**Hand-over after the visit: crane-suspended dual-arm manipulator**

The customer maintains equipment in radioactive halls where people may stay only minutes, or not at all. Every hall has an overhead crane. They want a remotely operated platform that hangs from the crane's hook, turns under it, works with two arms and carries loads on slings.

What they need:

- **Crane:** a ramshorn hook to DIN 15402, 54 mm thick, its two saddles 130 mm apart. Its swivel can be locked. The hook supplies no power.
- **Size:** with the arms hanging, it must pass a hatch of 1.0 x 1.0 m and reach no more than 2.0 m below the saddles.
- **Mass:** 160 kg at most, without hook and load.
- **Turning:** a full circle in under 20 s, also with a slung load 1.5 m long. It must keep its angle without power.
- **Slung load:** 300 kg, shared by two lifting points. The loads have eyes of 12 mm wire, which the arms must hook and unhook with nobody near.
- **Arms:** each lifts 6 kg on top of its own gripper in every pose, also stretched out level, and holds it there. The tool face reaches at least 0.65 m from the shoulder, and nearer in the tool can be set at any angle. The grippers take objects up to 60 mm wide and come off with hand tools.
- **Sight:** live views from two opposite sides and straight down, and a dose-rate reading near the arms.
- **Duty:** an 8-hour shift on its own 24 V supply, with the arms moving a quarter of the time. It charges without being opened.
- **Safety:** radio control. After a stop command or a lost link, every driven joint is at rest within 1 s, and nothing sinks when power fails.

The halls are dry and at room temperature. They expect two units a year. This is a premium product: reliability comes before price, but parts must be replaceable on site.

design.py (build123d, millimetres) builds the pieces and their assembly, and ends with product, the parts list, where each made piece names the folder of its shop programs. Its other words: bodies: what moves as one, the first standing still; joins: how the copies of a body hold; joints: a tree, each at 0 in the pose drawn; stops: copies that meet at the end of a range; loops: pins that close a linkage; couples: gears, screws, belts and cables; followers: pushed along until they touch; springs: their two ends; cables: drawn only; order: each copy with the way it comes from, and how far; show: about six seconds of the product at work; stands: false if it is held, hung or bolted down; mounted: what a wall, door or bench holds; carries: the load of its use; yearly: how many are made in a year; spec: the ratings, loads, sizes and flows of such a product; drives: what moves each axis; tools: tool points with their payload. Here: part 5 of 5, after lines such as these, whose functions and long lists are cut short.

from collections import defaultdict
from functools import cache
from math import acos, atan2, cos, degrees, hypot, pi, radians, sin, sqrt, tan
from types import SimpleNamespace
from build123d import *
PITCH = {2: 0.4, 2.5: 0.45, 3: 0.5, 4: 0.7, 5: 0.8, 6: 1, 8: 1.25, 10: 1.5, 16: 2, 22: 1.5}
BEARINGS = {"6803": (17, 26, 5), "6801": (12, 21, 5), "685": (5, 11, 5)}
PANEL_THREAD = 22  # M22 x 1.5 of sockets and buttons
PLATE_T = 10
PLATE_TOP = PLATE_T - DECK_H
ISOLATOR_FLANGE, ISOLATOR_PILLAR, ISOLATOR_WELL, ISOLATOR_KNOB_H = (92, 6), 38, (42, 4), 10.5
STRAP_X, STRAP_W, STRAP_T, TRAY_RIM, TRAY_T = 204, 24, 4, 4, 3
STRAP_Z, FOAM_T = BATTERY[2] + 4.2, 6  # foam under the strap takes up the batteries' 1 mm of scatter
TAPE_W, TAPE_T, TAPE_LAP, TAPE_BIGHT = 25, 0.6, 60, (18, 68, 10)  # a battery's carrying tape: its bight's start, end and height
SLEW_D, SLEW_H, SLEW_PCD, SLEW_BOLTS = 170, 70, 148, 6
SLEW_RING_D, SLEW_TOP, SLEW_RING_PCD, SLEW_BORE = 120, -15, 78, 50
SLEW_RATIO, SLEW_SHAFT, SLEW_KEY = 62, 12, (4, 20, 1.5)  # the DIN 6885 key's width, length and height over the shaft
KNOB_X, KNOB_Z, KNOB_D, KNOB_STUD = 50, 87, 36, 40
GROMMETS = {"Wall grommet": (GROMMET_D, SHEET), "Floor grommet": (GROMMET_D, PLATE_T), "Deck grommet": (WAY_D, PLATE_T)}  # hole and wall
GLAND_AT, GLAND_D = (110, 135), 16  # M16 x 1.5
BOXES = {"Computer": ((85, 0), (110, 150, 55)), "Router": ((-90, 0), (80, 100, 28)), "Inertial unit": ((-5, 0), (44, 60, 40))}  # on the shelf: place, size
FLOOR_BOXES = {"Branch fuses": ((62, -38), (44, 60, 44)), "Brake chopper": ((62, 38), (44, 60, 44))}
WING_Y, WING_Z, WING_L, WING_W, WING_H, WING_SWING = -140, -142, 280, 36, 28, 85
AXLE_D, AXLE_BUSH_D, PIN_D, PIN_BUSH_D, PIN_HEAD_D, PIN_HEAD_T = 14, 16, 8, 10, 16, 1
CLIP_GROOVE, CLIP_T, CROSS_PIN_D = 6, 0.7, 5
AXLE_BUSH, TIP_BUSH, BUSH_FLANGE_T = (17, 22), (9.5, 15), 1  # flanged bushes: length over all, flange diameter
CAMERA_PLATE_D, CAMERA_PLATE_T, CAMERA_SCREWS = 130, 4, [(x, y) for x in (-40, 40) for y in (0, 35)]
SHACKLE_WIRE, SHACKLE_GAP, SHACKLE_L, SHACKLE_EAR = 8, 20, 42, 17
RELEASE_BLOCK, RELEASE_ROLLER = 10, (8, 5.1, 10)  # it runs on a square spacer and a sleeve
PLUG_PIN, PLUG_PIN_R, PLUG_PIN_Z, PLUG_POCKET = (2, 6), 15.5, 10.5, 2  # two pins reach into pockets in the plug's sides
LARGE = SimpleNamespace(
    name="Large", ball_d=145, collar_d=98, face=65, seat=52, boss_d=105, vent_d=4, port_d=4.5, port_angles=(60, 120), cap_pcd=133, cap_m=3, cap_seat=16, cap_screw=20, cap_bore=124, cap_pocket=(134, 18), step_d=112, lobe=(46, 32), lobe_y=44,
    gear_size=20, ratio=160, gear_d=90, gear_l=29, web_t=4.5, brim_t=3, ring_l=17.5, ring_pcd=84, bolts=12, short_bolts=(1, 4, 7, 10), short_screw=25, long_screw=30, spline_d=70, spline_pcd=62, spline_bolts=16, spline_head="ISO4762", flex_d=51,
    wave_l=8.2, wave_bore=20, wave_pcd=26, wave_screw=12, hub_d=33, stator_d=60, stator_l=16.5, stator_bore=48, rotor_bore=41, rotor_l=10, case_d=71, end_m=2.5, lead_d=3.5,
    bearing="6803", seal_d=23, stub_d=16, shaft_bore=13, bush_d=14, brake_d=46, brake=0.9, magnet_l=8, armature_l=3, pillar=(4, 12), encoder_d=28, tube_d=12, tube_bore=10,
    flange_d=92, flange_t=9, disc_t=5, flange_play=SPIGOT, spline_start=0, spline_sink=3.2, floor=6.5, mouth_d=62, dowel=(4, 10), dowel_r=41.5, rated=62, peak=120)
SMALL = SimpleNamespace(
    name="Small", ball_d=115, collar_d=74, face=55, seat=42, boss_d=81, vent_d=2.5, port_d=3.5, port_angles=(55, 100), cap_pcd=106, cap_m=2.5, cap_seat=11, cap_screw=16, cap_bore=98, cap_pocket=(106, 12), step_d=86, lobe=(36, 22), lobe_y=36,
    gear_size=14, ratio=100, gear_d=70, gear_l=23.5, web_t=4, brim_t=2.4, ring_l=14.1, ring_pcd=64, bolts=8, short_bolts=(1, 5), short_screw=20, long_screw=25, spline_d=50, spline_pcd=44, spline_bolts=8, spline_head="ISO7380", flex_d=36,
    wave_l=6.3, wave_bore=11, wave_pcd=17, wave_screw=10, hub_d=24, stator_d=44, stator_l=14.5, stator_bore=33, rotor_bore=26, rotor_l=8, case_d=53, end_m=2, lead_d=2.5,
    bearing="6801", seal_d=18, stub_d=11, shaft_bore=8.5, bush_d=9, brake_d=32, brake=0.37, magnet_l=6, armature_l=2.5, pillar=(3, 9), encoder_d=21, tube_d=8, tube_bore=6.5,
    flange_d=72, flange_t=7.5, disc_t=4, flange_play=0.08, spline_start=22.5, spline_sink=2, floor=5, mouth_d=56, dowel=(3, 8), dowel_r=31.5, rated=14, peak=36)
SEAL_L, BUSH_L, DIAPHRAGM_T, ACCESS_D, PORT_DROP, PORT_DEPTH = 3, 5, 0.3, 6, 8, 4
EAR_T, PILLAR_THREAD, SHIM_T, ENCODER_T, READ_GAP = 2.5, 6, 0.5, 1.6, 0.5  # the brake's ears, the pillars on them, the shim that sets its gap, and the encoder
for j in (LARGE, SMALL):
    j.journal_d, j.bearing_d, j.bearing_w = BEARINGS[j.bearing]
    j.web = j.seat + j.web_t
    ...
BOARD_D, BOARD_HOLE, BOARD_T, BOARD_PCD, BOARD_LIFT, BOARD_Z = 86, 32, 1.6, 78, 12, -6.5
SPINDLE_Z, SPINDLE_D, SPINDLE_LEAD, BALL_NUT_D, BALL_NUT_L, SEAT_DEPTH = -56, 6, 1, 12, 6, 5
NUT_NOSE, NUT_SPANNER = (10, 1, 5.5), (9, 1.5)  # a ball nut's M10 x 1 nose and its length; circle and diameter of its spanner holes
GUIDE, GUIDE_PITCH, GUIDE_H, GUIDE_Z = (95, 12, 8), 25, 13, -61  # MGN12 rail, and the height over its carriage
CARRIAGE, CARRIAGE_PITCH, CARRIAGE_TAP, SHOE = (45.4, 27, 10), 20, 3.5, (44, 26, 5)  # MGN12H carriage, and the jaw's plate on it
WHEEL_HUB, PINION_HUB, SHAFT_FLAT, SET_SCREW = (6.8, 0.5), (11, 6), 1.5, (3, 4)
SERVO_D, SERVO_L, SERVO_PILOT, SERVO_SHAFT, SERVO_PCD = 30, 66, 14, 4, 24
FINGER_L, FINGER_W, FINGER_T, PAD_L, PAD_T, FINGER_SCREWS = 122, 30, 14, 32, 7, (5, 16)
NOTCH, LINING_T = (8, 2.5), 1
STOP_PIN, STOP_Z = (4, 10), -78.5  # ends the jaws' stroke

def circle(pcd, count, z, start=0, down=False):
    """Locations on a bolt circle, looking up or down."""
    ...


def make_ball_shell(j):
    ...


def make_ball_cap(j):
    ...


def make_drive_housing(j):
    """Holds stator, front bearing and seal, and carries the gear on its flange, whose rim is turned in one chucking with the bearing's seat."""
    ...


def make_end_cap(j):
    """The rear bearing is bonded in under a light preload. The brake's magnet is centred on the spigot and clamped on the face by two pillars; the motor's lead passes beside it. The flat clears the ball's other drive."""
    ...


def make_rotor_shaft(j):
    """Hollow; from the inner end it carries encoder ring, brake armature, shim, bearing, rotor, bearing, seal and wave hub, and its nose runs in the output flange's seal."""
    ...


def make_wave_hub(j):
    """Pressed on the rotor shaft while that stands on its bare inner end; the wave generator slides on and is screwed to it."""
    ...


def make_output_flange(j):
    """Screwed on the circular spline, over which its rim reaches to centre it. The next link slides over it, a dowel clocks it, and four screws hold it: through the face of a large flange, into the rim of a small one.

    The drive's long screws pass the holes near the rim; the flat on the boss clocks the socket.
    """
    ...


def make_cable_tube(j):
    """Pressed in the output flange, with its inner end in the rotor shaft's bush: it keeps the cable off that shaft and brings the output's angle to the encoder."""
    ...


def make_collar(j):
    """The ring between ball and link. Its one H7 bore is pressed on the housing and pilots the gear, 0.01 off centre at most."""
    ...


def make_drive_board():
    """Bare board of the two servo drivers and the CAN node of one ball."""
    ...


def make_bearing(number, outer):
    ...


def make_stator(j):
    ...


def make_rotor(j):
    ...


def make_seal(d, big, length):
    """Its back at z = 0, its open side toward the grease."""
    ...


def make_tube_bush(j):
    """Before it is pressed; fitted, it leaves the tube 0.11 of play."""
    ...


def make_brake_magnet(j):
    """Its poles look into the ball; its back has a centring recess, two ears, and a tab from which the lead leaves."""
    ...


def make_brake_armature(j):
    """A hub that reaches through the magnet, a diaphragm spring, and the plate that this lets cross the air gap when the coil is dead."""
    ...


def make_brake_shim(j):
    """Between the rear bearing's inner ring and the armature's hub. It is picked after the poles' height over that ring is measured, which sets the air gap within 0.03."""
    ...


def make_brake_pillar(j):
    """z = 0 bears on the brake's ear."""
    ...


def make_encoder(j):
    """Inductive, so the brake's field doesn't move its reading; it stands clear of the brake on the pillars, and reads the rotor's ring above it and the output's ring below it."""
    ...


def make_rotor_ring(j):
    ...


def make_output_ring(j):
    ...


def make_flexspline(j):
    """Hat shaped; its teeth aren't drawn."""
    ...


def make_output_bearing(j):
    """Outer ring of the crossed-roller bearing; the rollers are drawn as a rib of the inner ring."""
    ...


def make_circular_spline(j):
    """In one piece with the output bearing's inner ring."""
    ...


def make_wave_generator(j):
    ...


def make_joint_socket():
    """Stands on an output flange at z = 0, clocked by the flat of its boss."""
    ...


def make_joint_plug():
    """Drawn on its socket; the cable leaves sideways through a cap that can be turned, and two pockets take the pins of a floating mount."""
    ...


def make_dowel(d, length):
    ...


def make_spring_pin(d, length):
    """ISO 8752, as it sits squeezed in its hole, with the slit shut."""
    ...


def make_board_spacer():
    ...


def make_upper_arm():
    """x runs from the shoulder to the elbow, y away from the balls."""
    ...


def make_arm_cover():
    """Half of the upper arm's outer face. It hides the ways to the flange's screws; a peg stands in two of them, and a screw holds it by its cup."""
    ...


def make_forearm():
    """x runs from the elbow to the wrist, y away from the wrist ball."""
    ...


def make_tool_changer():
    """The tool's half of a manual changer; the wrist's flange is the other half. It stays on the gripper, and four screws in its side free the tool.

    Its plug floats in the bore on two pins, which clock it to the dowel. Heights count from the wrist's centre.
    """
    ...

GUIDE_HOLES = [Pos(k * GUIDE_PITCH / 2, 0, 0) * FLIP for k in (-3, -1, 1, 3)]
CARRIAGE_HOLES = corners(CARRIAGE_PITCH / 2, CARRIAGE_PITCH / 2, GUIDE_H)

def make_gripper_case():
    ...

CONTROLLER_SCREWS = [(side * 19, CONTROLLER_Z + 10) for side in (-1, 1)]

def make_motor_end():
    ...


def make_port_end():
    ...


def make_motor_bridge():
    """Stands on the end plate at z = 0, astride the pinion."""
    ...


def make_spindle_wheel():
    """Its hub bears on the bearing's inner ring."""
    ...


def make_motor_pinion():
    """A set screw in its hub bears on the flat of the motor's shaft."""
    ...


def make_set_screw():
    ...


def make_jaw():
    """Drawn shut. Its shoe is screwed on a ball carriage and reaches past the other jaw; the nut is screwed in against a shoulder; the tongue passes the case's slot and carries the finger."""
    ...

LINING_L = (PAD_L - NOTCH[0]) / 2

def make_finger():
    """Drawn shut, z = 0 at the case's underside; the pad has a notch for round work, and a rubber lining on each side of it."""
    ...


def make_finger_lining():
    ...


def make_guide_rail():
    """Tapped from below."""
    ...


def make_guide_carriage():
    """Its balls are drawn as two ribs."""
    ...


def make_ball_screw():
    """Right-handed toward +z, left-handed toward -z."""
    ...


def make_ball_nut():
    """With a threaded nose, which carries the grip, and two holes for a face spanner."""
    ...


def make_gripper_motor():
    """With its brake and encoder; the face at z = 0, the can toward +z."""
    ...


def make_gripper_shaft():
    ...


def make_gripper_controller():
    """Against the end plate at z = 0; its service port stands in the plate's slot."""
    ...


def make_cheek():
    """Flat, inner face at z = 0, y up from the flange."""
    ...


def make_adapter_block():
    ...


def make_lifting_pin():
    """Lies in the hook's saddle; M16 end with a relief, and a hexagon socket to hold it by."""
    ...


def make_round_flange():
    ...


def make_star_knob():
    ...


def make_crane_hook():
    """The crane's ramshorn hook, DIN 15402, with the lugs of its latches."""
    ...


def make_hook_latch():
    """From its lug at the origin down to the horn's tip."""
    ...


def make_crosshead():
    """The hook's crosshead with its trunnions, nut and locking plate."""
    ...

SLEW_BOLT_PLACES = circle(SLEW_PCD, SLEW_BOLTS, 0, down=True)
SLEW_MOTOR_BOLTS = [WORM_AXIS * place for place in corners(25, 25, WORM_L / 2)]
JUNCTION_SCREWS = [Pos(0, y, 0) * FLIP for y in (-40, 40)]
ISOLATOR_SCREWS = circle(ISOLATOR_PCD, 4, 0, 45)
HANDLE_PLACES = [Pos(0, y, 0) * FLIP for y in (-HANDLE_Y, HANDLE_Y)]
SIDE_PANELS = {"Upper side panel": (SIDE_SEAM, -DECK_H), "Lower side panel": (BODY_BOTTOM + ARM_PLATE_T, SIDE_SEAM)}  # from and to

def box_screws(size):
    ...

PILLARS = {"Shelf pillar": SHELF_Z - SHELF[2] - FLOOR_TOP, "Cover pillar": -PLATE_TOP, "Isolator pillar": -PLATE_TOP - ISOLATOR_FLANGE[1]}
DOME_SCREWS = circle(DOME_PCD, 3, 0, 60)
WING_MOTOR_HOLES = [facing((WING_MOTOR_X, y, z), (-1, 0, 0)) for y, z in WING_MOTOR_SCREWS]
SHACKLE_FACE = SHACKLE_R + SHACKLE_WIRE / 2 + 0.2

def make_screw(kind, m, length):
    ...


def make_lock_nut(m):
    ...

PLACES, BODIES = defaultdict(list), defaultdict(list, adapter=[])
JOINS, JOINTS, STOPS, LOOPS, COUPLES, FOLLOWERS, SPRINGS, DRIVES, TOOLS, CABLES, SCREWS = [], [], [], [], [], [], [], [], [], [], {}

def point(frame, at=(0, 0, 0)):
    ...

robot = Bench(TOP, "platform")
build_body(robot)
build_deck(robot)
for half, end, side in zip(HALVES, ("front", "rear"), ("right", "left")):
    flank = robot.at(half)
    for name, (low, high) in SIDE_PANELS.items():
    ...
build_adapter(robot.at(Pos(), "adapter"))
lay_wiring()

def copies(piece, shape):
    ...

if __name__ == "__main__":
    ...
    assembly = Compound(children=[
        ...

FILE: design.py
        *copies("Joint socket", make_joint_socket()),  # Joint socket
        *copies("Joint plug", make_joint_plug()),  # Joint plug
        *copies("Large output encoder ring", make_output_ring(LARGE)),  # Large output encoder ring
        *copies("Board spacer", make_board_spacer()),  # Board spacer
        *copies("Drive board", make_drive_board()),  # Drive board
        *copies("Large ball cap", make_ball_cap(LARGE)),  # Large ball cap
        *copies("Upper arm", make_upper_arm()),  # Upper arm
        *copies("Arm cover", make_arm_cover()),  # Arm cover
        *copies("Forearm", make_forearm()),  # Forearm
        *copies("Small ball shell", make_ball_shell(SMALL)),  # Small ball shell
        *copies("Small drive housing", make_drive_housing(SMALL)),  # Small drive housing
        *copies("Small seal", make_seal(SMALL.journal_d, SMALL.seal_d, SEAL_L)),  # Small seal
        *copies("Bearing 6801 outer ring", make_bearing("6801", outer=True)),  # Bearing 6801 outer ring
        *copies("Bearing 6801 inner ring", make_bearing("6801", outer=False)),  # Bearing 6801 inner ring
        *copies("Small stator", make_stator(SMALL)),  # Small stator
        *copies("Small rotor shaft", make_rotor_shaft(SMALL)),  # Small rotor shaft
        *copies("Small tube bush", make_tube_bush(SMALL)),  # Small tube bush
        *copies("Small wave hub", make_wave_hub(SMALL)),  # Small wave hub
        *copies("Small rotor", make_rotor(SMALL)),  # Small rotor
        *copies("Small end cap", make_end_cap(SMALL)),  # Small end cap
        *copies("Small brake armature", make_brake_armature(SMALL)),  # Small brake armature
        *copies("Small brake magnet", make_brake_magnet(SMALL)),  # Small brake magnet
        *copies("Small brake pillar", make_brake_pillar(SMALL)),  # Small brake pillar
        *copies("Small brake shim", make_brake_shim(SMALL)),  # Small brake shim
        *copies("Small rotor encoder ring", make_rotor_ring(SMALL)),  # Small rotor encoder ring
        *copies("Small encoder", make_encoder(SMALL)),  # Small encoder
        *copies("Small collar", make_collar(SMALL)),  # Small collar
        *copies("Small flexspline", make_flexspline(SMALL)),  # Small flexspline
        *copies("Small output bearing", make_output_bearing(SMALL)),  # Small output bearing
        *copies("Small circular spline", make_circular_spline(SMALL)),  # Small circular spline
        *copies("Small wave generator", make_wave_generator(SMALL)),  # Small wave generator
        *copies("Small output flange", make_output_flange(SMALL)),  # Small output flange
        *copies("Small inner seal", make_seal(SMALL.stub_d, SMALL.inner_seal_d, SEAL_L)),  # Small inner seal
        *copies("Small dowel", make_dowel(*SMALL.dowel)),  # Small dowel
        *copies("Small cable tube", make_cable_tube(SMALL)),  # Small cable tube
        *copies("Small output encoder ring", make_output_ring(SMALL)),  # Small output encoder ring
        *copies("Small ball cap", make_ball_cap(SMALL)),  # Small ball cap
        *copies("Motor end", make_motor_end()),  # Motor end
        *copies("Bearing 685 outer ring", make_bearing("685", outer=True)),  # Bearing 685 outer ring
        *copies("Bearing 685 inner ring", make_bearing("685", outer=False)),  # Bearing 685 inner ring
        *copies("Stop pin", make_spring_pin(*STOP_PIN)),  # Stop pin
        *copies("Ball screw", make_ball_screw()),  # Ball screw
        *copies("Ball nut", make_ball_nut()),  # Ball nut
        *copies("Jaw", make_jaw()),  # Jaw
        *copies("Spindle wheel", make_spindle_wheel()),  # Spindle wheel
        *copies("Motor bridge", make_motor_bridge()),  # Motor bridge
        *copies("Gripper motor", make_gripper_motor()),  # Gripper motor
        *copies("Gripper motor shaft", make_gripper_shaft()),  # Gripper motor shaft
        *copies("Motor pinion", make_motor_pinion()),  # Motor pinion
        *copies("Set screw", make_set_screw()),  # Set screw
        *copies("Guide rail", make_guide_rail()),  # Guide rail
        *copies("Guide carriage", make_guide_carriage()),  # Guide carriage
        *copies("Gripper case", make_gripper_case()),  # Gripper case
        *copies("Port end", make_port_end()),  # Port end
        *copies("Gripper controller", make_gripper_controller()),  # Gripper controller
        *copies("Finger", make_finger()),  # Finger
        *copies("Finger lining", make_finger_lining()),  # Finger lining
        *copies("Tool changer", make_tool_changer()),  # Tool changer
        *copies("Plug pin", make_spring_pin(*PLUG_PIN)),  # Plug pin
        *copies("Round flange", make_round_flange()),  # Round flange
        *copies("Adapter block", make_adapter_block()),  # Adapter block
        *copies("Cheek", make_cheek()),  # Cheek
        *copies("Crane hook", make_crane_hook()),  # Crane hook
        *copies("Crosshead", make_crosshead()),  # Crosshead
        *copies("Hook latch", make_hook_latch()),  # Hook latch
        *copies("Lifting pin", make_lifting_pin()),  # Lifting pin
        *copies("Lock nut M16", make_lock_nut(16)),  # Lock nut M16
        *copies("Star knob", make_star_knob()),  # Star knob
        *copies("Countersunk screw M3x12", make_screw("ISO10642", 3, 12)),  # Countersunk screw M3x12
        *copies("Countersunk screw M3x14", make_screw("ISO10642", 3, 14)),  # Countersunk screw M3x14
        *copies("Countersunk screw M3x16", make_screw("ISO10642", 3, 16)),  # Countersunk screw M3x16
        *copies("Countersunk screw M4x10", make_screw("ISO10642", 4, 10)),  # Countersunk screw M4x10
        *copies("Countersunk screw M4x12", make_screw("ISO10642", 4, 12)),  # Countersunk screw M4x12
        *copies("Countersunk screw M4x14", make_screw("ISO10642", 4, 14)),  # Countersunk screw M4x14
        *copies("Countersunk screw M4x20", make_screw("ISO10642", 4, 20)),  # Countersunk screw M4x20
        *copies("Countersunk screw M5x16", make_screw("ISO10642", 5, 16)),  # Countersunk screw M5x16
        *copies("Countersunk screw M5x20", make_screw("ISO10642", 5, 20)),  # Countersunk screw M5x20
        *copies("Countersunk screw M5x25", make_screw("ISO10642", 5, 25)),  # Countersunk screw M5x25
        *copies("Countersunk screw M5x30", make_screw("ISO10642", 5, 30)),  # Countersunk screw M5x30
        *copies("Countersunk screw M6x14", make_screw("ISO10642", 6, 14)),  # Countersunk screw M6x14
        *copies("Countersunk screw M6x20", make_screw("ISO10642", 6, 20)),  # Countersunk screw M6x20
        *copies("Countersunk screw M8x20", make_screw("ISO10642", 8, 20)),  # Countersunk screw M8x20
        *copies("Countersunk screw M8x30", make_screw("ISO10642", 8, 30)),  # Countersunk screw M8x30
        *copies("Cap screw M2x6", make_screw("ISO4762", 2, 6)),  # Cap screw M2x6
        *copies("Cap screw M2x8", make_screw("ISO4762", 2, 8)),  # Cap screw M2x8
        *copies("Cap screw M2.5x6", make_screw("ISO4762", 2.5, 6)),  # Cap screw M2.5x6
        *copies("Cap screw M2.5x8", make_screw("ISO4762", 2.5, 8)),  # Cap screw M2.5x8
        *copies("Cap screw M2.5x16", make_screw("ISO4762", 2.5, 16)),  # Cap screw M2.5x16
        *copies("Cap screw M3x8", make_screw("ISO4762", 3, 8)),  # Cap screw M3x8
        *copies("Cap screw M3x20", make_screw("ISO4762", 3, 20)),  # Cap screw M3x20
        *copies("Cap screw M3x25", make_screw("ISO4762", 3, 25)),  # Cap screw M3x25
        *copies("Cap screw M3x30", make_screw("ISO4762", 3, 30)),  # Cap screw M3x30
        *copies("Cap screw M4x12", make_screw("ISO4762", 4, 12)),  # Cap screw M4x12
        *copies("Cap screw M4x16", make_screw("ISO4762", 4, 16)),  # Cap screw M4x16
        *copies("Cap screw M4x20", make_screw("ISO4762", 4, 20)),  # Cap screw M4x20
        *copies("Cap screw M5x16", make_screw("ISO4762", 5, 16)),  # Cap screw M5x16
        *copies("Cap screw M5x30", make_screw("ISO4762", 5, 30)),  # Cap screw M5x30
        *copies("Cap screw M5x110", make_screw("ISO4762", 5, 110)),  # Cap screw M5x110
        *copies("Cap screw M6x14", make_screw("ISO4762", 6, 14)),  # Cap screw M6x14
        *copies("Cap screw M6x16", make_screw("ISO4762", 6, 16)),  # Cap screw M6x16
        *copies("Cap screw M6x25", make_screw("ISO4762", 6, 25)),  # Cap screw M6x25
        *copies("Cap screw M6x30", make_screw("ISO4762", 6, 30)),  # Cap screw M6x30
        *copies("Cap screw M8x25", make_screw("ISO4762", 8, 25)),  # Cap screw M8x25
        *copies("Cap screw M8x50", make_screw("ISO4762", 8, 50)),  # Cap screw M8x50
        *copies("Cap screw M10x25", make_screw("ISO4762", 10, 25)),  # Cap screw M10x25
        *copies("Cap screw M10x35", make_screw("ISO4762", 10, 35)),  # Cap screw M10x35
        *copies("Button screw M3x8", make_screw("ISO7380", 3, 8)),  # Button screw M3x8
        *copies("Button screw M3x10", make_screw("ISO7380", 3, 10)),  # Button screw M3x10
        *copies("Button screw M3x12", make_screw("ISO7380", 3, 12)),  # Button screw M3x12
        *copies("Button screw M4x8", make_screw("ISO7380", 4, 8)),  # Button screw M4x8
        *copies("Button screw M4x10", make_screw("ISO7380", 4, 10)),  # Button screw M4x10
        *copies("Button screw M4x16", make_screw("ISO7380", 4, 16)),  # Button screw M4x16
        *copies("Button screw M5x10", make_screw("ISO7380", 5, 10)),  # Button screw M5x10
        *copies("Button screw M5x12", make_screw("ISO7380", 5, 12)),  # Button screw M5x12
    ])


# ================================================================ the product
def made(material, finish, *names):
    return {name: {"folder": name.lower().replace(" ", "_"), "material": material, "finish": finish} for name in names}


def bought(name, material, finish, grams, **more):
    return {"bought": name, "material": material, "finish": finish, "grams": grams, **more}


def tapped(m, depth, places):
    return [{"male": False, "d": m, "pitch": PITCH[m], "from": point(place), "to": point(place, (0, 0, -depth))} for place in places]


def thread(male, d, pitch, start, end):
    return [{"male": male, "d": d, "pitch": pitch, "from": list(start), "to": list(end)}]


def module_pieces(j, grams):
    own = lambda *pieces: [f"{j.name} {piece}" for piece in pieces]
    gear = f"high-torque strain wave reducer SHG-{j.gear_size}-{j.ratio}-2SO with crossed-roller output bearing"
    motor = f"frameless brushless motor {j.stator_d} x {j.stator_l}, 24 V, " + ("0.55 N m rated, 1.07 peak, 11 A peak" if j is LARGE else "0.2 N m rated, 0.51 peak, 5 A peak")
    brake = f"permanent-magnet brake {j.brake_d} mm with two ears, hub and diaphragm spring, 24 V 6 W, {j.brake} N m"
    encoder = f"inductive ring encoder {j.encoder_d} mm with two ears, two tracks, 3.3 V"
    seal = lambda *sizes: ("lip seal %d x %d x %d NBR" % sizes, "rubber NBR", "black rubber")
    units = {"stator": (motor, "copper", "copper"), "rotor": (motor, "steel", "blackened steel"), "flexspline": (gear, "steel", "steel"), "output bearing": (gear, "steel", "steel"), "circular spline": (gear, "steel", "steel"),
             "wave generator": (gear, "steel", "steel"), "brake magnet": (brake, "steel", "zinc steel"), "brake armature": (brake, "steel", "blackened steel"), "encoder": (encoder, "FR4", "green plastic"),
             "rotor encoder ring": (encoder, "steel", "steel"), "output encoder ring": (encoder, "steel", "steel"), "seal": seal(j.journal_d, j.seal_d, SEAL_L), "inner seal": seal(j.stub_d, j.inner_seal_d, SEAL_L),
             "tube bush": (f"polymer plain bush {j.tube_d} x {j.bush_d} x {BUSH_L}, bore E10 when pressed in", "acetal (POM)", "dark grey plastic"),
             "brake pillar": (f"hexagon pillar M{j.end_m} x {j.pillar[1]}", "stainless steel", "stainless steel"),
             "brake shim": (f"shim ring {j.stub_d} x {j.stub_d + 3.5} x {SHIM_T}, from a set of 0.2 to 0.8 in steps of 0.05", "steel", "steel")}
    pieces = {own(piece)[0]: bought(*unit, mass) for (piece, unit), mass in zip(units.items(), grams)}
    pieces[own("circular spline")[0]]["threads"] = tapped(3, 9, circle(j.spline_pcd, j.spline_bolts, j.gear_top, j.spline_start))
    pieces[own("brake pillar")[0]]["threads"] = thread(True, j.end_m, PITCH[j.end_m], (0, 0, 0), (0, 0, -PILLAR_THREAD)) + tapped(j.end_m, PILLAR_THREAD, [Pos(0, 0, j.pillar[1])])
    pieces[own("dowel")[0]] = {"bought": "ISO2338 %dx%d" % j.dowel}
    return {**pieces, **made(ALUMINIUM, "chrome", *own("ball shell", "ball cap", "collar")), **made("aluminium 7075-T6", "aluminium", *own("drive housing", "end cap", "output flange")),
            **made("alloy steel 42CrMo4", "blackened steel", *own("rotor shaft")), **made("steel C45", "blackened steel", *own("wave hub")), **made("stainless steel 303", "stainless steel", *own("cable tube"))}


ALUMINIUM, PROFILE, PANEL = "aluminium 6061-T6", "aluminium 6063-T6", "aluminium 5052-H32"
BLUE, PINK, BLACK = "#1b2558 paint", "#d93a9a paint", "#17171a paint"
SLEWING = f"slewing drive 3 inch, self-locking worm gearbox {SLEW_RATIO}:1 with four-point ball ring"
SLEW_MOTOR = "planetary gear motor 24 V 120 W, 250 rpm, 4.8 N m, with encoder"
WING_MOTOR = "self-locking worm gear motor 24 V 20 W, 25 N m at stall, 12 N m rated, with absolute encoder"
SERVO = "brushless servo motor 30 mm, 24 V 40 W, with brake and encoder"
BALL_SCREW = f"ball screw {SPINDLE_D} x {SPINDLE_LEAD}, right and left hand, with two nuts with M10 x 1 noses"
PTZ, HOOK, ISOLATOR, HANDLE = "pan-tilt-zoom network camera with two stepper motor drives, 12 V 18 W", "ramshorn crane hook DIN 15402 with crosshead and latches", "battery isolator switch 100 A", "tube handle 160"
SHACKLE, LOAD_HOOK = "screw-pin shackle 8 mm, 500 kg", "eye hook with spring latch, grade 10, 630 kg"
LINEAR_GUIDE = f"linear ball guide MGN12H, rail {GUIDE[0]} long, tapped from below"
PANEL_MALE = thread(True, PANEL_THREAD, 1.5, (0, 0, 0), (0, 0, -12))
MODULE_UNITS = {"Fuse block": ("fuse block, 50 A main and six ways", "black plastic", 180), "Stop contactor": ("DC contactor 24 V 63 A", "grey plastic", 350), "Safety relay": ("safety relay 24 V with watchdog input, one instant contact and two 6 A contacts delayed 0.5 s", "yellow plastic", 190),
                "Converter": ("DC converter 24 V to 12 V 120 W, cutting off under 22 V", "#2a9fd0 plastic", 380), "Motor driver": ("three-channel CANopen DC motor driver 24 V, 20 A a channel", "dark grey plastic", 300)}
BOX_UNITS = {"Computer": ("fanless computer 12 V 35 W with CAN and network switch", "black paint", 1300), "Router": ("4G and Wi-Fi router 12 V 6 W", "dark grey paint", 290), "Inertial unit": ("inertial measurement unit 5 V", "#2a9fd0 paint", 110),
             "Branch fuses": ("blade fuse box 24 V 60 A, six ways, with negative bar and signal terminals", "black paint", 140), "Brake chopper": ("brake chopper with resistor, 30 V, 10 A peak", "grey paint", 150)}

PIECES = {
    **module_pieces(LARGE, (85, 32, 110, 290, 325, 85, 78, 28, 4, 2, 2, 1.2, 1.2, 0.3, 1.3, 0.4)),
    **module_pieces(SMALL, (46, 17, 58, 175, 140, 37, 25, 11, 2, 1, 1, 1, 1, 0.1, 0.6, 0.3)),
    **made("aluminium A356", BLUE, "Upper arm", "Forearm"),
    **made(ALUMINIUM, "chrome", "Arm base", "Tool changer"),
    **made(ALUMINIUM, "#77716e paint", "Gripper case", "Motor end", "Port end"),
    **made(ALUMINIUM, "aluminium", "Motor bridge", "Finger", "Round flange", "Load plate", "Floor plate", "Arm plate", "Panel stud", "Plain jamb", "Motor jamb", "Wing", "Wing link", "Camera bracket", "Dome bracket", "Grip spacer", "Grip plate"),
    **made("aluminium 7075-T6", "dark grey anodised aluminium", "Jaw"),
    **made("steel C45", "blackened steel", "Spindle wheel", "Motor pinion"),
    **made("structural steel S355", "zinc steel", "Cheek", "Adapter block"),
    **made("alloy steel 42CrMo4", "zinc steel", "Lifting pin"),
    **made("stainless steel 303", "stainless steel", "Hinge pin", "Link pin"),
    **made(PROFILE, "aluminium", "Long rail", "Short rail", "Deck corner", "Body post", "Panel angle"),
    **made(PANEL, BLACK, "Long panel", "Short panel", "End panel", *SIDE_PANELS, "Recess wall"),
    **made(PANEL, "aluminium", "Fuse cover", "Isolator cover", "Battery tray", "Battery strap", "Shelf"),
    **made(PANEL, "dark grey paint", "Camera plate"),
    **made(PANEL, "#14247a paint", "Connector plate"),
    **made("PC", "clear", "Battery lid"),
    **made("PA12", "black plastic", "Probe holder"),
    **made("PA12", BLUE, "Arm cover"),
    **made("PA12", "light grey plastic", "Release slide"),
    **made("stainless steel 304", "stainless steel", "Release spring"),
    **made("FR4", "green plastic", "Drive board"),
    **{name: {"bought": f"{kind} M{m}x{length}"} for name, (kind, m, length) in SCREWS.items()},
    **{f"Bearing {number} {ring} ring": {"bought": f"BEARING {number}"} for number in BEARINGS for ring in ("outer", "inner")},
    **{f"Lock nut M{m}": {"bought": f"ISO7040 M{m}"} for m in (5, 16)},
    "Clip": {"bought": f"DIN6799 {CLIP_GROOVE}"},
    "Cross pin": bought(f"heavy spring pin ISO 8752, {CROSS_PIN_D} x {WING_H - 2}", "spring steel", "blackened steel", 2.5),
    "Set screw": {"bought": "ISO4026 M%dx%d" % SET_SCREW},
    **{name: bought(f"rubber grommet for a {hole} mm hole in {wall} mm", "rubber NBR", "black rubber", round(hole * (wall + 3) / 110, 1)) for name, (hole, wall) in GROMMETS.items()},
    "Stop pin": bought("heavy spring pin ISO 8752, %d x %d" % STOP_PIN, "spring steel", "blackened steel", 0.6),
    "Plug pin": bought("heavy spring pin ISO 8752, %d x %d" % PLUG_PIN, "spring steel", "blackened steel", 0.1),
    "Release roller": bought("spacer sleeve %g x %g x %g" % RELEASE_ROLLER, "stainless steel", "stainless steel", 2.3),
    "Insert M4": {"bought": "INSERT M4x8"},
    "Board spacer": bought(f"nylon spacer 6 x 3.2 x {BOARD_LIFT}", "PA6", "white plastic", 0.3),
    "Joint socket": bought("keyed hybrid socket 21 mm, 24 V 16 A and three signals", "PBT-GF30", "black plastic", 4),
    "Joint plug": bought("keyed hybrid angled plug 22 mm, 24 V 16 A and three signals", "PBT-GF30", "black plastic", 7),
    "Guide rail": bought(LINEAR_GUIDE, "steel", "steel", 62, threads=tapped(4, GUIDE[2], GUIDE_HOLES)),
    "Guide carriage": bought(LINEAR_GUIDE, "steel", "steel", 54, threads=tapped(3, CARRIAGE_TAP, CARRIAGE_HOLES)),
    "Finger lining": bought(f"self-adhesive rubber pad {FINGER_W} x {LINING_L:g} x {LINING_T}", "rubber NBR", "grey rubber", 0.5),
    "Slot nut": bought("slot nut M5 for an 8 mm slot", "steel", "zinc steel", 11, threads=tapped(5, 7.5, [Pos(0, 0, -1.5)])),
    "Antenna": bought("4G and Wi-Fi puck antenna with M16 x 1.5 stud and twin coaxial lead", "ABS", "black plastic", 70, threads=thread(True, GLAND_D, 1.5, (0, 0, 0), (0, 0, PLATE_T))),
    "Carrying tape": bought(f"self-adhesive carrying tape {TAPE_W} mm, 12 kg", "fabric", "grey fabric", 4),
    "Ball screw": bought(BALL_SCREW, "steel", "steel", 23),
    "Ball nut": bought(BALL_SCREW, "steel", "steel", 7, threads=thread(True, *NUT_NOSE[:2], (0, 0, 0.3 + BALL_NUT_L), (0, 0, 0.3 + BALL_NUT_L + NUT_NOSE[2]))),
    "Gripper motor": bought(SERVO, "steel", "black paint", 200, threads=tapped(3, 6, circle(SERVO_PCD, 2, 0, down=True))),
    "Gripper motor shaft": bought(SERVO, "steel", "steel", 7),
    "Gripper controller": bought("CANopen servo controller 24 V 4 A with service port", "ABS", "black plastic", 35, threads=tapped(3, 9, [Pos(*at) for at in CONTROLLER_SCREWS])),
    "Slew housing": bought(SLEWING, "cast iron", "dark grey paint", 6200, threads=tapped(10, 18, SLEW_BOLT_PLACES) + tapped(5, 12, SLEW_MOTOR_BOLTS)),
    "Slew ring": bought(SLEWING, "steel", "steel", 5200, threads=tapped(8, 20, circle(SLEW_RING_PCD, SLEW_BOLTS, SLEW_TOP - PLATE_TOP))),
    "Slew worm": bought(SLEWING, "steel", "steel", 650),
    "Slew motor": bought(SLEW_MOTOR, "steel", "#12306e paint", 1500),
    "Slew motor shaft": bought(SLEW_MOTOR, "steel", "steel", 60),
    "Wing motor": bought(WING_MOTOR, "aluminium", "grey paint", 850, threads=tapped(5, 13, WING_MOTOR_HOLES)),
    "Wing axle": bought(WING_MOTOR, "steel", "steel", 168),
    "Axle bush": bought(f"flanged steel-backed PTFE plain bush {AXLE_D} x {AXLE_BUSH_D} x {AXLE_BUSH[0]}", "steel", "zinc steel", 7),
    "Tip bush": bought(f"flanged steel-backed PTFE plain bush {PIN_D} x {PIN_BUSH_D} x {TIP_BUSH[0]}", "steel", "zinc steel", 2.5),
    "Camera base": bought(PTZ, "ABS", "white plastic", 600, threads=tapped(4, 11, [Pos(*at) for at in CAMERA_SCREWS])),
    "Camera yoke": bought(PTZ, "ABS", "white plastic", 450),
    "Camera head": bought(PTZ, "ABS", "black plastic", 430),
    "Camera lens": bought(PTZ, "glass", "#5d7391 plastic", 5),
    "Panoramic camera": bought("panoramic network camera 12 V 5 W", "ABS", "light grey plastic", 250, threads=tapped(4, 9, DOME_SCREWS)),
    "Radiation probe": bought("gamma dose-rate probe 5 V", "aluminium", "black paint", 40),
    "Crane hook": bought(HOOK, "steel", "#2b2a2c paint", 14000),
    "Crosshead": bought(HOOK, "steel", "grey paint", 11000),
    "Hook latch": bought(HOOK, "steel", "zinc steel", 120),
    "Star knob": bought(f"star knob {KNOB_D} with M10 x {KNOB_STUD} stud", "PA6", "black plastic", 40, threads=thread(True, 10, 1.5, (0, 0, 0), (0, 0, -KNOB_STUD))),
    "Battery": bought("lithium iron phosphate battery 12.8 V 15 Ah, with 20 A protection board, for two in series", "ABS", "grey plastic", 1900),
    "Strap spacer": bought(f"spacer tube 10 x 5.3 x {STRAP_Z - TRAY_T}", "aluminium", "aluminium", 15),
    "Foam strip": bought(f"self-adhesive foam strip {STRAP_W} x {FOAM_T}", "foam EPDM", "black rubber", 6),
    "Junction block": bought("two-pole distribution block 100 A with string fuses", "PA6", "#8a6b4a plastic", 220, threads=tapped(4, 12, JUNCTION_SCREWS)),
    "Isolator": bought(ISOLATOR, "PA6", "black plastic", 160, threads=tapped(4, ISOLATOR_FLANGE[1], ISOLATOR_SCREWS)),
    "Isolator knob": bought(ISOLATOR, "PA6", "#a3201c plastic", 10),
    "Network socket": bought("RJ45 panel socket M22", "zinc", "grey paint", 25, threads=PANEL_MALE),
    "Charging socket": bought("charging socket M22, 24 V 10 A", "brass", "nickel", 30, threads=PANEL_MALE),
    "Stop button": bought("mushroom stop button M22, two opening contacts 24 V 3 A", "PA6", "black plastic", 45, threads=PANEL_MALE),
    "Arm socket": bought("M23 hybrid panel socket 24 V 20 A and CAN", "brass", "nickel", 60, threads=PANEL_MALE + thread(True, 23, 1, (0, 0, 4), (0, 0, 14))),
    "Arm plug": bought("M23 hybrid angled plug 24 V 20 A and CAN", "brass", "nickel", 120, threads=thread(False, 23, 1, (0, 0, 4.5), (0, 0, 14))),
    "Panel nut": bought("panel nut M22 x 1.5", "brass", "nickel", 7, threads=thread(False, PANEL_THREAD, 1.5, (0, 0, 0), (0, 0, 4))),
    "Cable gland": bought("cable gland M16 x 1.5", "brass", "nickel", 25, threads=thread(True, GLAND_D, 1.5, (0, 0, 0), (0, 0, -8))),
    **{name: bought(f"hexagon pillar M5 x {length}", "aluminium", "aluminium", round(0.23 * length), threads=thread(True, 5, 0.8, (0, 0, 0), (0, 0, -8)) + tapped(5, 12, [Pos(0, 0, length)])) for name, length in PILLARS.items()},
    "Clip rail": bought("clip rail EN 60715 35 x 7.5", "steel", "zinc steel", 70),
    **{name: bought(unit, "PA6", finish, grams) for name, (unit, finish, grams) in MODULE_UNITS.items()},
    **{name: bought(unit, "aluminium", finish, grams, threads=tapped(4, 12, box_screws((BOXES | FLOOR_BOXES)[name][1]))) for name, (unit, finish, grams) in BOX_UNITS.items()},
    "Handle ends": bought(HANDLE, "PA6-GF30", "black plastic", 130, threads=tapped(6, 15, HANDLE_PLACES)),
    "Handle tube": bought(HANDLE, "aluminium", "aluminium", 45),
    "Eye nut": bought("swivel eye nut M8, grade 10, 400 kg", "steel", PINK, 90, threads=tapped(8, 12, [Pos()])),
    "Shackle": bought(SHACKLE, "steel", "zinc steel", 60, threads=thread(False, 8, 1.25, (0, SHACKLE_GAP / 2, 0), (0, SHACKLE_FACE, 0))),
    "Shackle pin": bought("pin of a " + SHACKLE, "steel", "#a81414 paint", 30, threads=thread(True, 8, 1.25, (0, 0, -SHACKLE_FACE), (0, 0, -5))),
    "Sling": bought("polyester webbing sling 40 mm x 2 m, 1000 kg", "fabric", "#7a12b0 fabric", 300),
    "Load hook": bought(LOAD_HOOK, "steel", PINK, 326),
    "Load latch": bought(LOAD_HOOK, "steel", "zinc steel", 4),
}

# Taught poses, A1 to A6: each arm takes a hook by its boss as it hangs, which opens its latch, and brings it upright and in toward the load.
HOOK_HANG = -16
BEFORE_HOOKS = (-15, 98, -107, -90, 33, 72), (-122, -43, -47, -19, 119, 53)
WITH_HOOKS = [  # the slings' swing, the hooks' tilt, the left arm, the right arm
    (0, HOOK_HANG, (-7.2, 87, -98.8, -79.7, 34.4, 68.9), (-124.1, -36, -47.7, -19.7, 111.7, 53.1)),
    (1.5, -13, (-5.1, 88.1, -104.1, -71.5, 32.6, 62.4), (-122.9, -31.5, -57.3, -16.8, 115.3, 53.1)),
    (3, -10, (-2.6, 89, -109, -62.9, 31.6, 56), (-121.7, -27.6, -65.7, -13.6, 118.3, 53.7)),
    (4.5, -7, (0.6, 89.6, -113.5, -54.1, 31.4, 50.3), (-120.5, -24.1, -73.1, -10.3, 120.7, 55)),
    (6, -3.5, (5, 90.3, -118, -45.1, 31.8, 45.8), (-119.4, -20.6, -80.6, -6.6, 122.7, 57)),
    (7, 0, (10.1, 91.4, -121, -38, 31.7, 44.3), (-119.1, -17.8, -86.7, -3.5, 123.6, 58.3))]


def arms(left, right):
    return {f"{side} A{k + 1}": angle for side, pose in (("left", left), ("right", right)) for k, angle in enumerate(pose)}


def hooks(swing, tilt):
    return {"front sling": swing, "rear sling": -swing, "front hook": tilt, "rear hook": tilt}


def grips(jaw, release=0):
    return {"left jaw": jaw, "right jaw": jaw, "front release": release, "rear release": release}


def cameras(wing, pan, tilt):
    return {f"{end} {joint}": angle for end in ("front", "rear") for joint, angle in (("wing", wing), ("camera pan", pan), ("camera tilt", tilt))}


product = {
    "name": "Crane-suspended dual-arm manipulator",
    "yearly": 2,
    "pieces": PIECES,
    "bodies": dict(BODIES),
    "joins": JOINS,
    "joints": sorted(JOINTS, key=lambda joint: joint["name"] != "slew"),
    "stops": STOPS,
    "loops": LOOPS,
    "couples": COUPLES,
    "followers": FOLLOWERS,
    "springs": SPRINGS,
    "drives": DRIVES,
    "tools": TOOLS,

    # Supply: eight 12.8 V 15 Ah batteries in four pairs, each fused at 20 A, 25.6 V 60 Ah, through junction block and isolator (100 A) to the fuse block (50 A).
    # Both charging sockets feed the junction block through 15 A fuses, on the batteries' side: with the isolator off the batteries charge and all else is dead.
    # Switched 24 V, 50 A, in single cores of 10 mm2 (6 across): fuse block, stop contactor, branch fuses. The chopper (10 A) behind the contactor holds what the motors feed back under 30 V; the drives stand 35 V.
    # Branches: 15 A to each arm (blue hybrid cable, 2 x 1.5 mm2, brake line and CAN), and 20 A (2 x 2.5 mm2) to the motor driver, which runs the slew motor (14 A peak) and both wing motors and reads their encoders.
    # The controller shares out 14 A of bus current in each arm, 10 A of it past the shoulder, and 18 A in the motor driver: 46 A in all. A motor takes its 11 A from the bus only at full torque and full speed.
    # The fuse block feeds the safety relay (5 A). The two stop buttons and the computer's watchdog, which lapses when the radio link does, open it. The stop is one of category 1:
    # the instant contact makes the computer order a quick stop, and each board and the motor driver start the same ramp when its heartbeat fails; within their peak torque the drives stand in 0.4 s.
    # After 0.5 s one delayed contact drops the contactor, and the other cuts the brake line (4 A), so the brakes close on joints at rest.
    # That line alone feeds the brakes' coils, so they close whatever the motors feed back; the worms hold slew and wings.
    # If the supply itself fails in motion, the brakes slip at 145 and 37 N m, under the reducers' momentary limits.
    # In each arm the black hybrid cable runs from socket to board to socket in each ball, and from plug to plug in each link: 1.5 mm2 (6 across) to the shoulder's board, then 1 and 0.75 mm2 (5 and 4) behind each board's 10 A fuse.
    # In the cable tubes it is a loose bundle of fine-stranded PTFE cores, which share the twist as in any hollow-shaft joint.
    # Each drive board has, for each of its two drives, a three-phase bridge of 14 A (orange lead), a brake switch (red) and an encoder input (grey); the gripper's controller serves its motor (orange), brake and encoder (grey).
    # Live 12 V, 10 A: the converter (7.5 A fuse) feeds router and computer; the computer powers and reads the three cameras, the inertial unit and the radiation probe. The router's antenna is under the floor.
    # The computer is the CAN master: the bus runs to the motor driver, on beside the supply to both arms, and ends in 120 ohms in each gripper.
    # A shift at full power: 91 W into the converter for computer, cameras and router, 20 W for boards, relay and contactor, 5 W for slew and wings, and 72 W an arm for a quarter of the time, as at rest its brakes are shut and draw nothing: 152 W, or 1216 of 1380 usable Wh in 8 h.
    # Under 22 V the converter cuts off; the drives, still on 24 V, miss the heartbeat and stop on their ramp.
    # One weak cell can make a battery's protection board cut off before that, with the arms still moving; which comes first is to be tested.
    # Battery and main leads are single cores; every other cable holds all the cores of its circuit. The plugs on the boards aren't drawn
    "cables": CABLES,
    "order": robot.steps,
    "show": [
        {"move": {"slew": 45, **cameras(45, 60, 30), **hooks(0, HOOK_HANG), **arms((-20, 50, -50, -50, 30, 40), (-120, 0, -70, -10, 130, 45))}, "seconds": 1.5},
        {"move": {"slew": 90, **cameras(60, 0, 85), **arms(*BEFORE_HOOKS), **grips(2.5)}, "seconds": 1.1},
        {"move": arms(*WITH_HOOKS[0][2:]), "seconds": 0.7},
        {"move": grips(0), "seconds": 0.2},
        {"move": grips(-7.6, 7.8), "seconds": 0.6},
        *({"move": {**hooks(swing, tilt), **arms(left, right)}, "seconds": 0.25, "steady": True} for swing, tilt, left, right in WITH_HOOKS[1:]),
        {"move": {"slew": 60, **cameras(20, -45, 40)}, "seconds": 1},
    ],
    "carries": [{"on": ["Load hook-1", "Load hook-2"], "newtons": 3000}],
    "stands": False,
    "mounted": ["Crosshead-1"],
    "spec": {"grams": 149000, "volts": 24, "run_hours": 8},
}
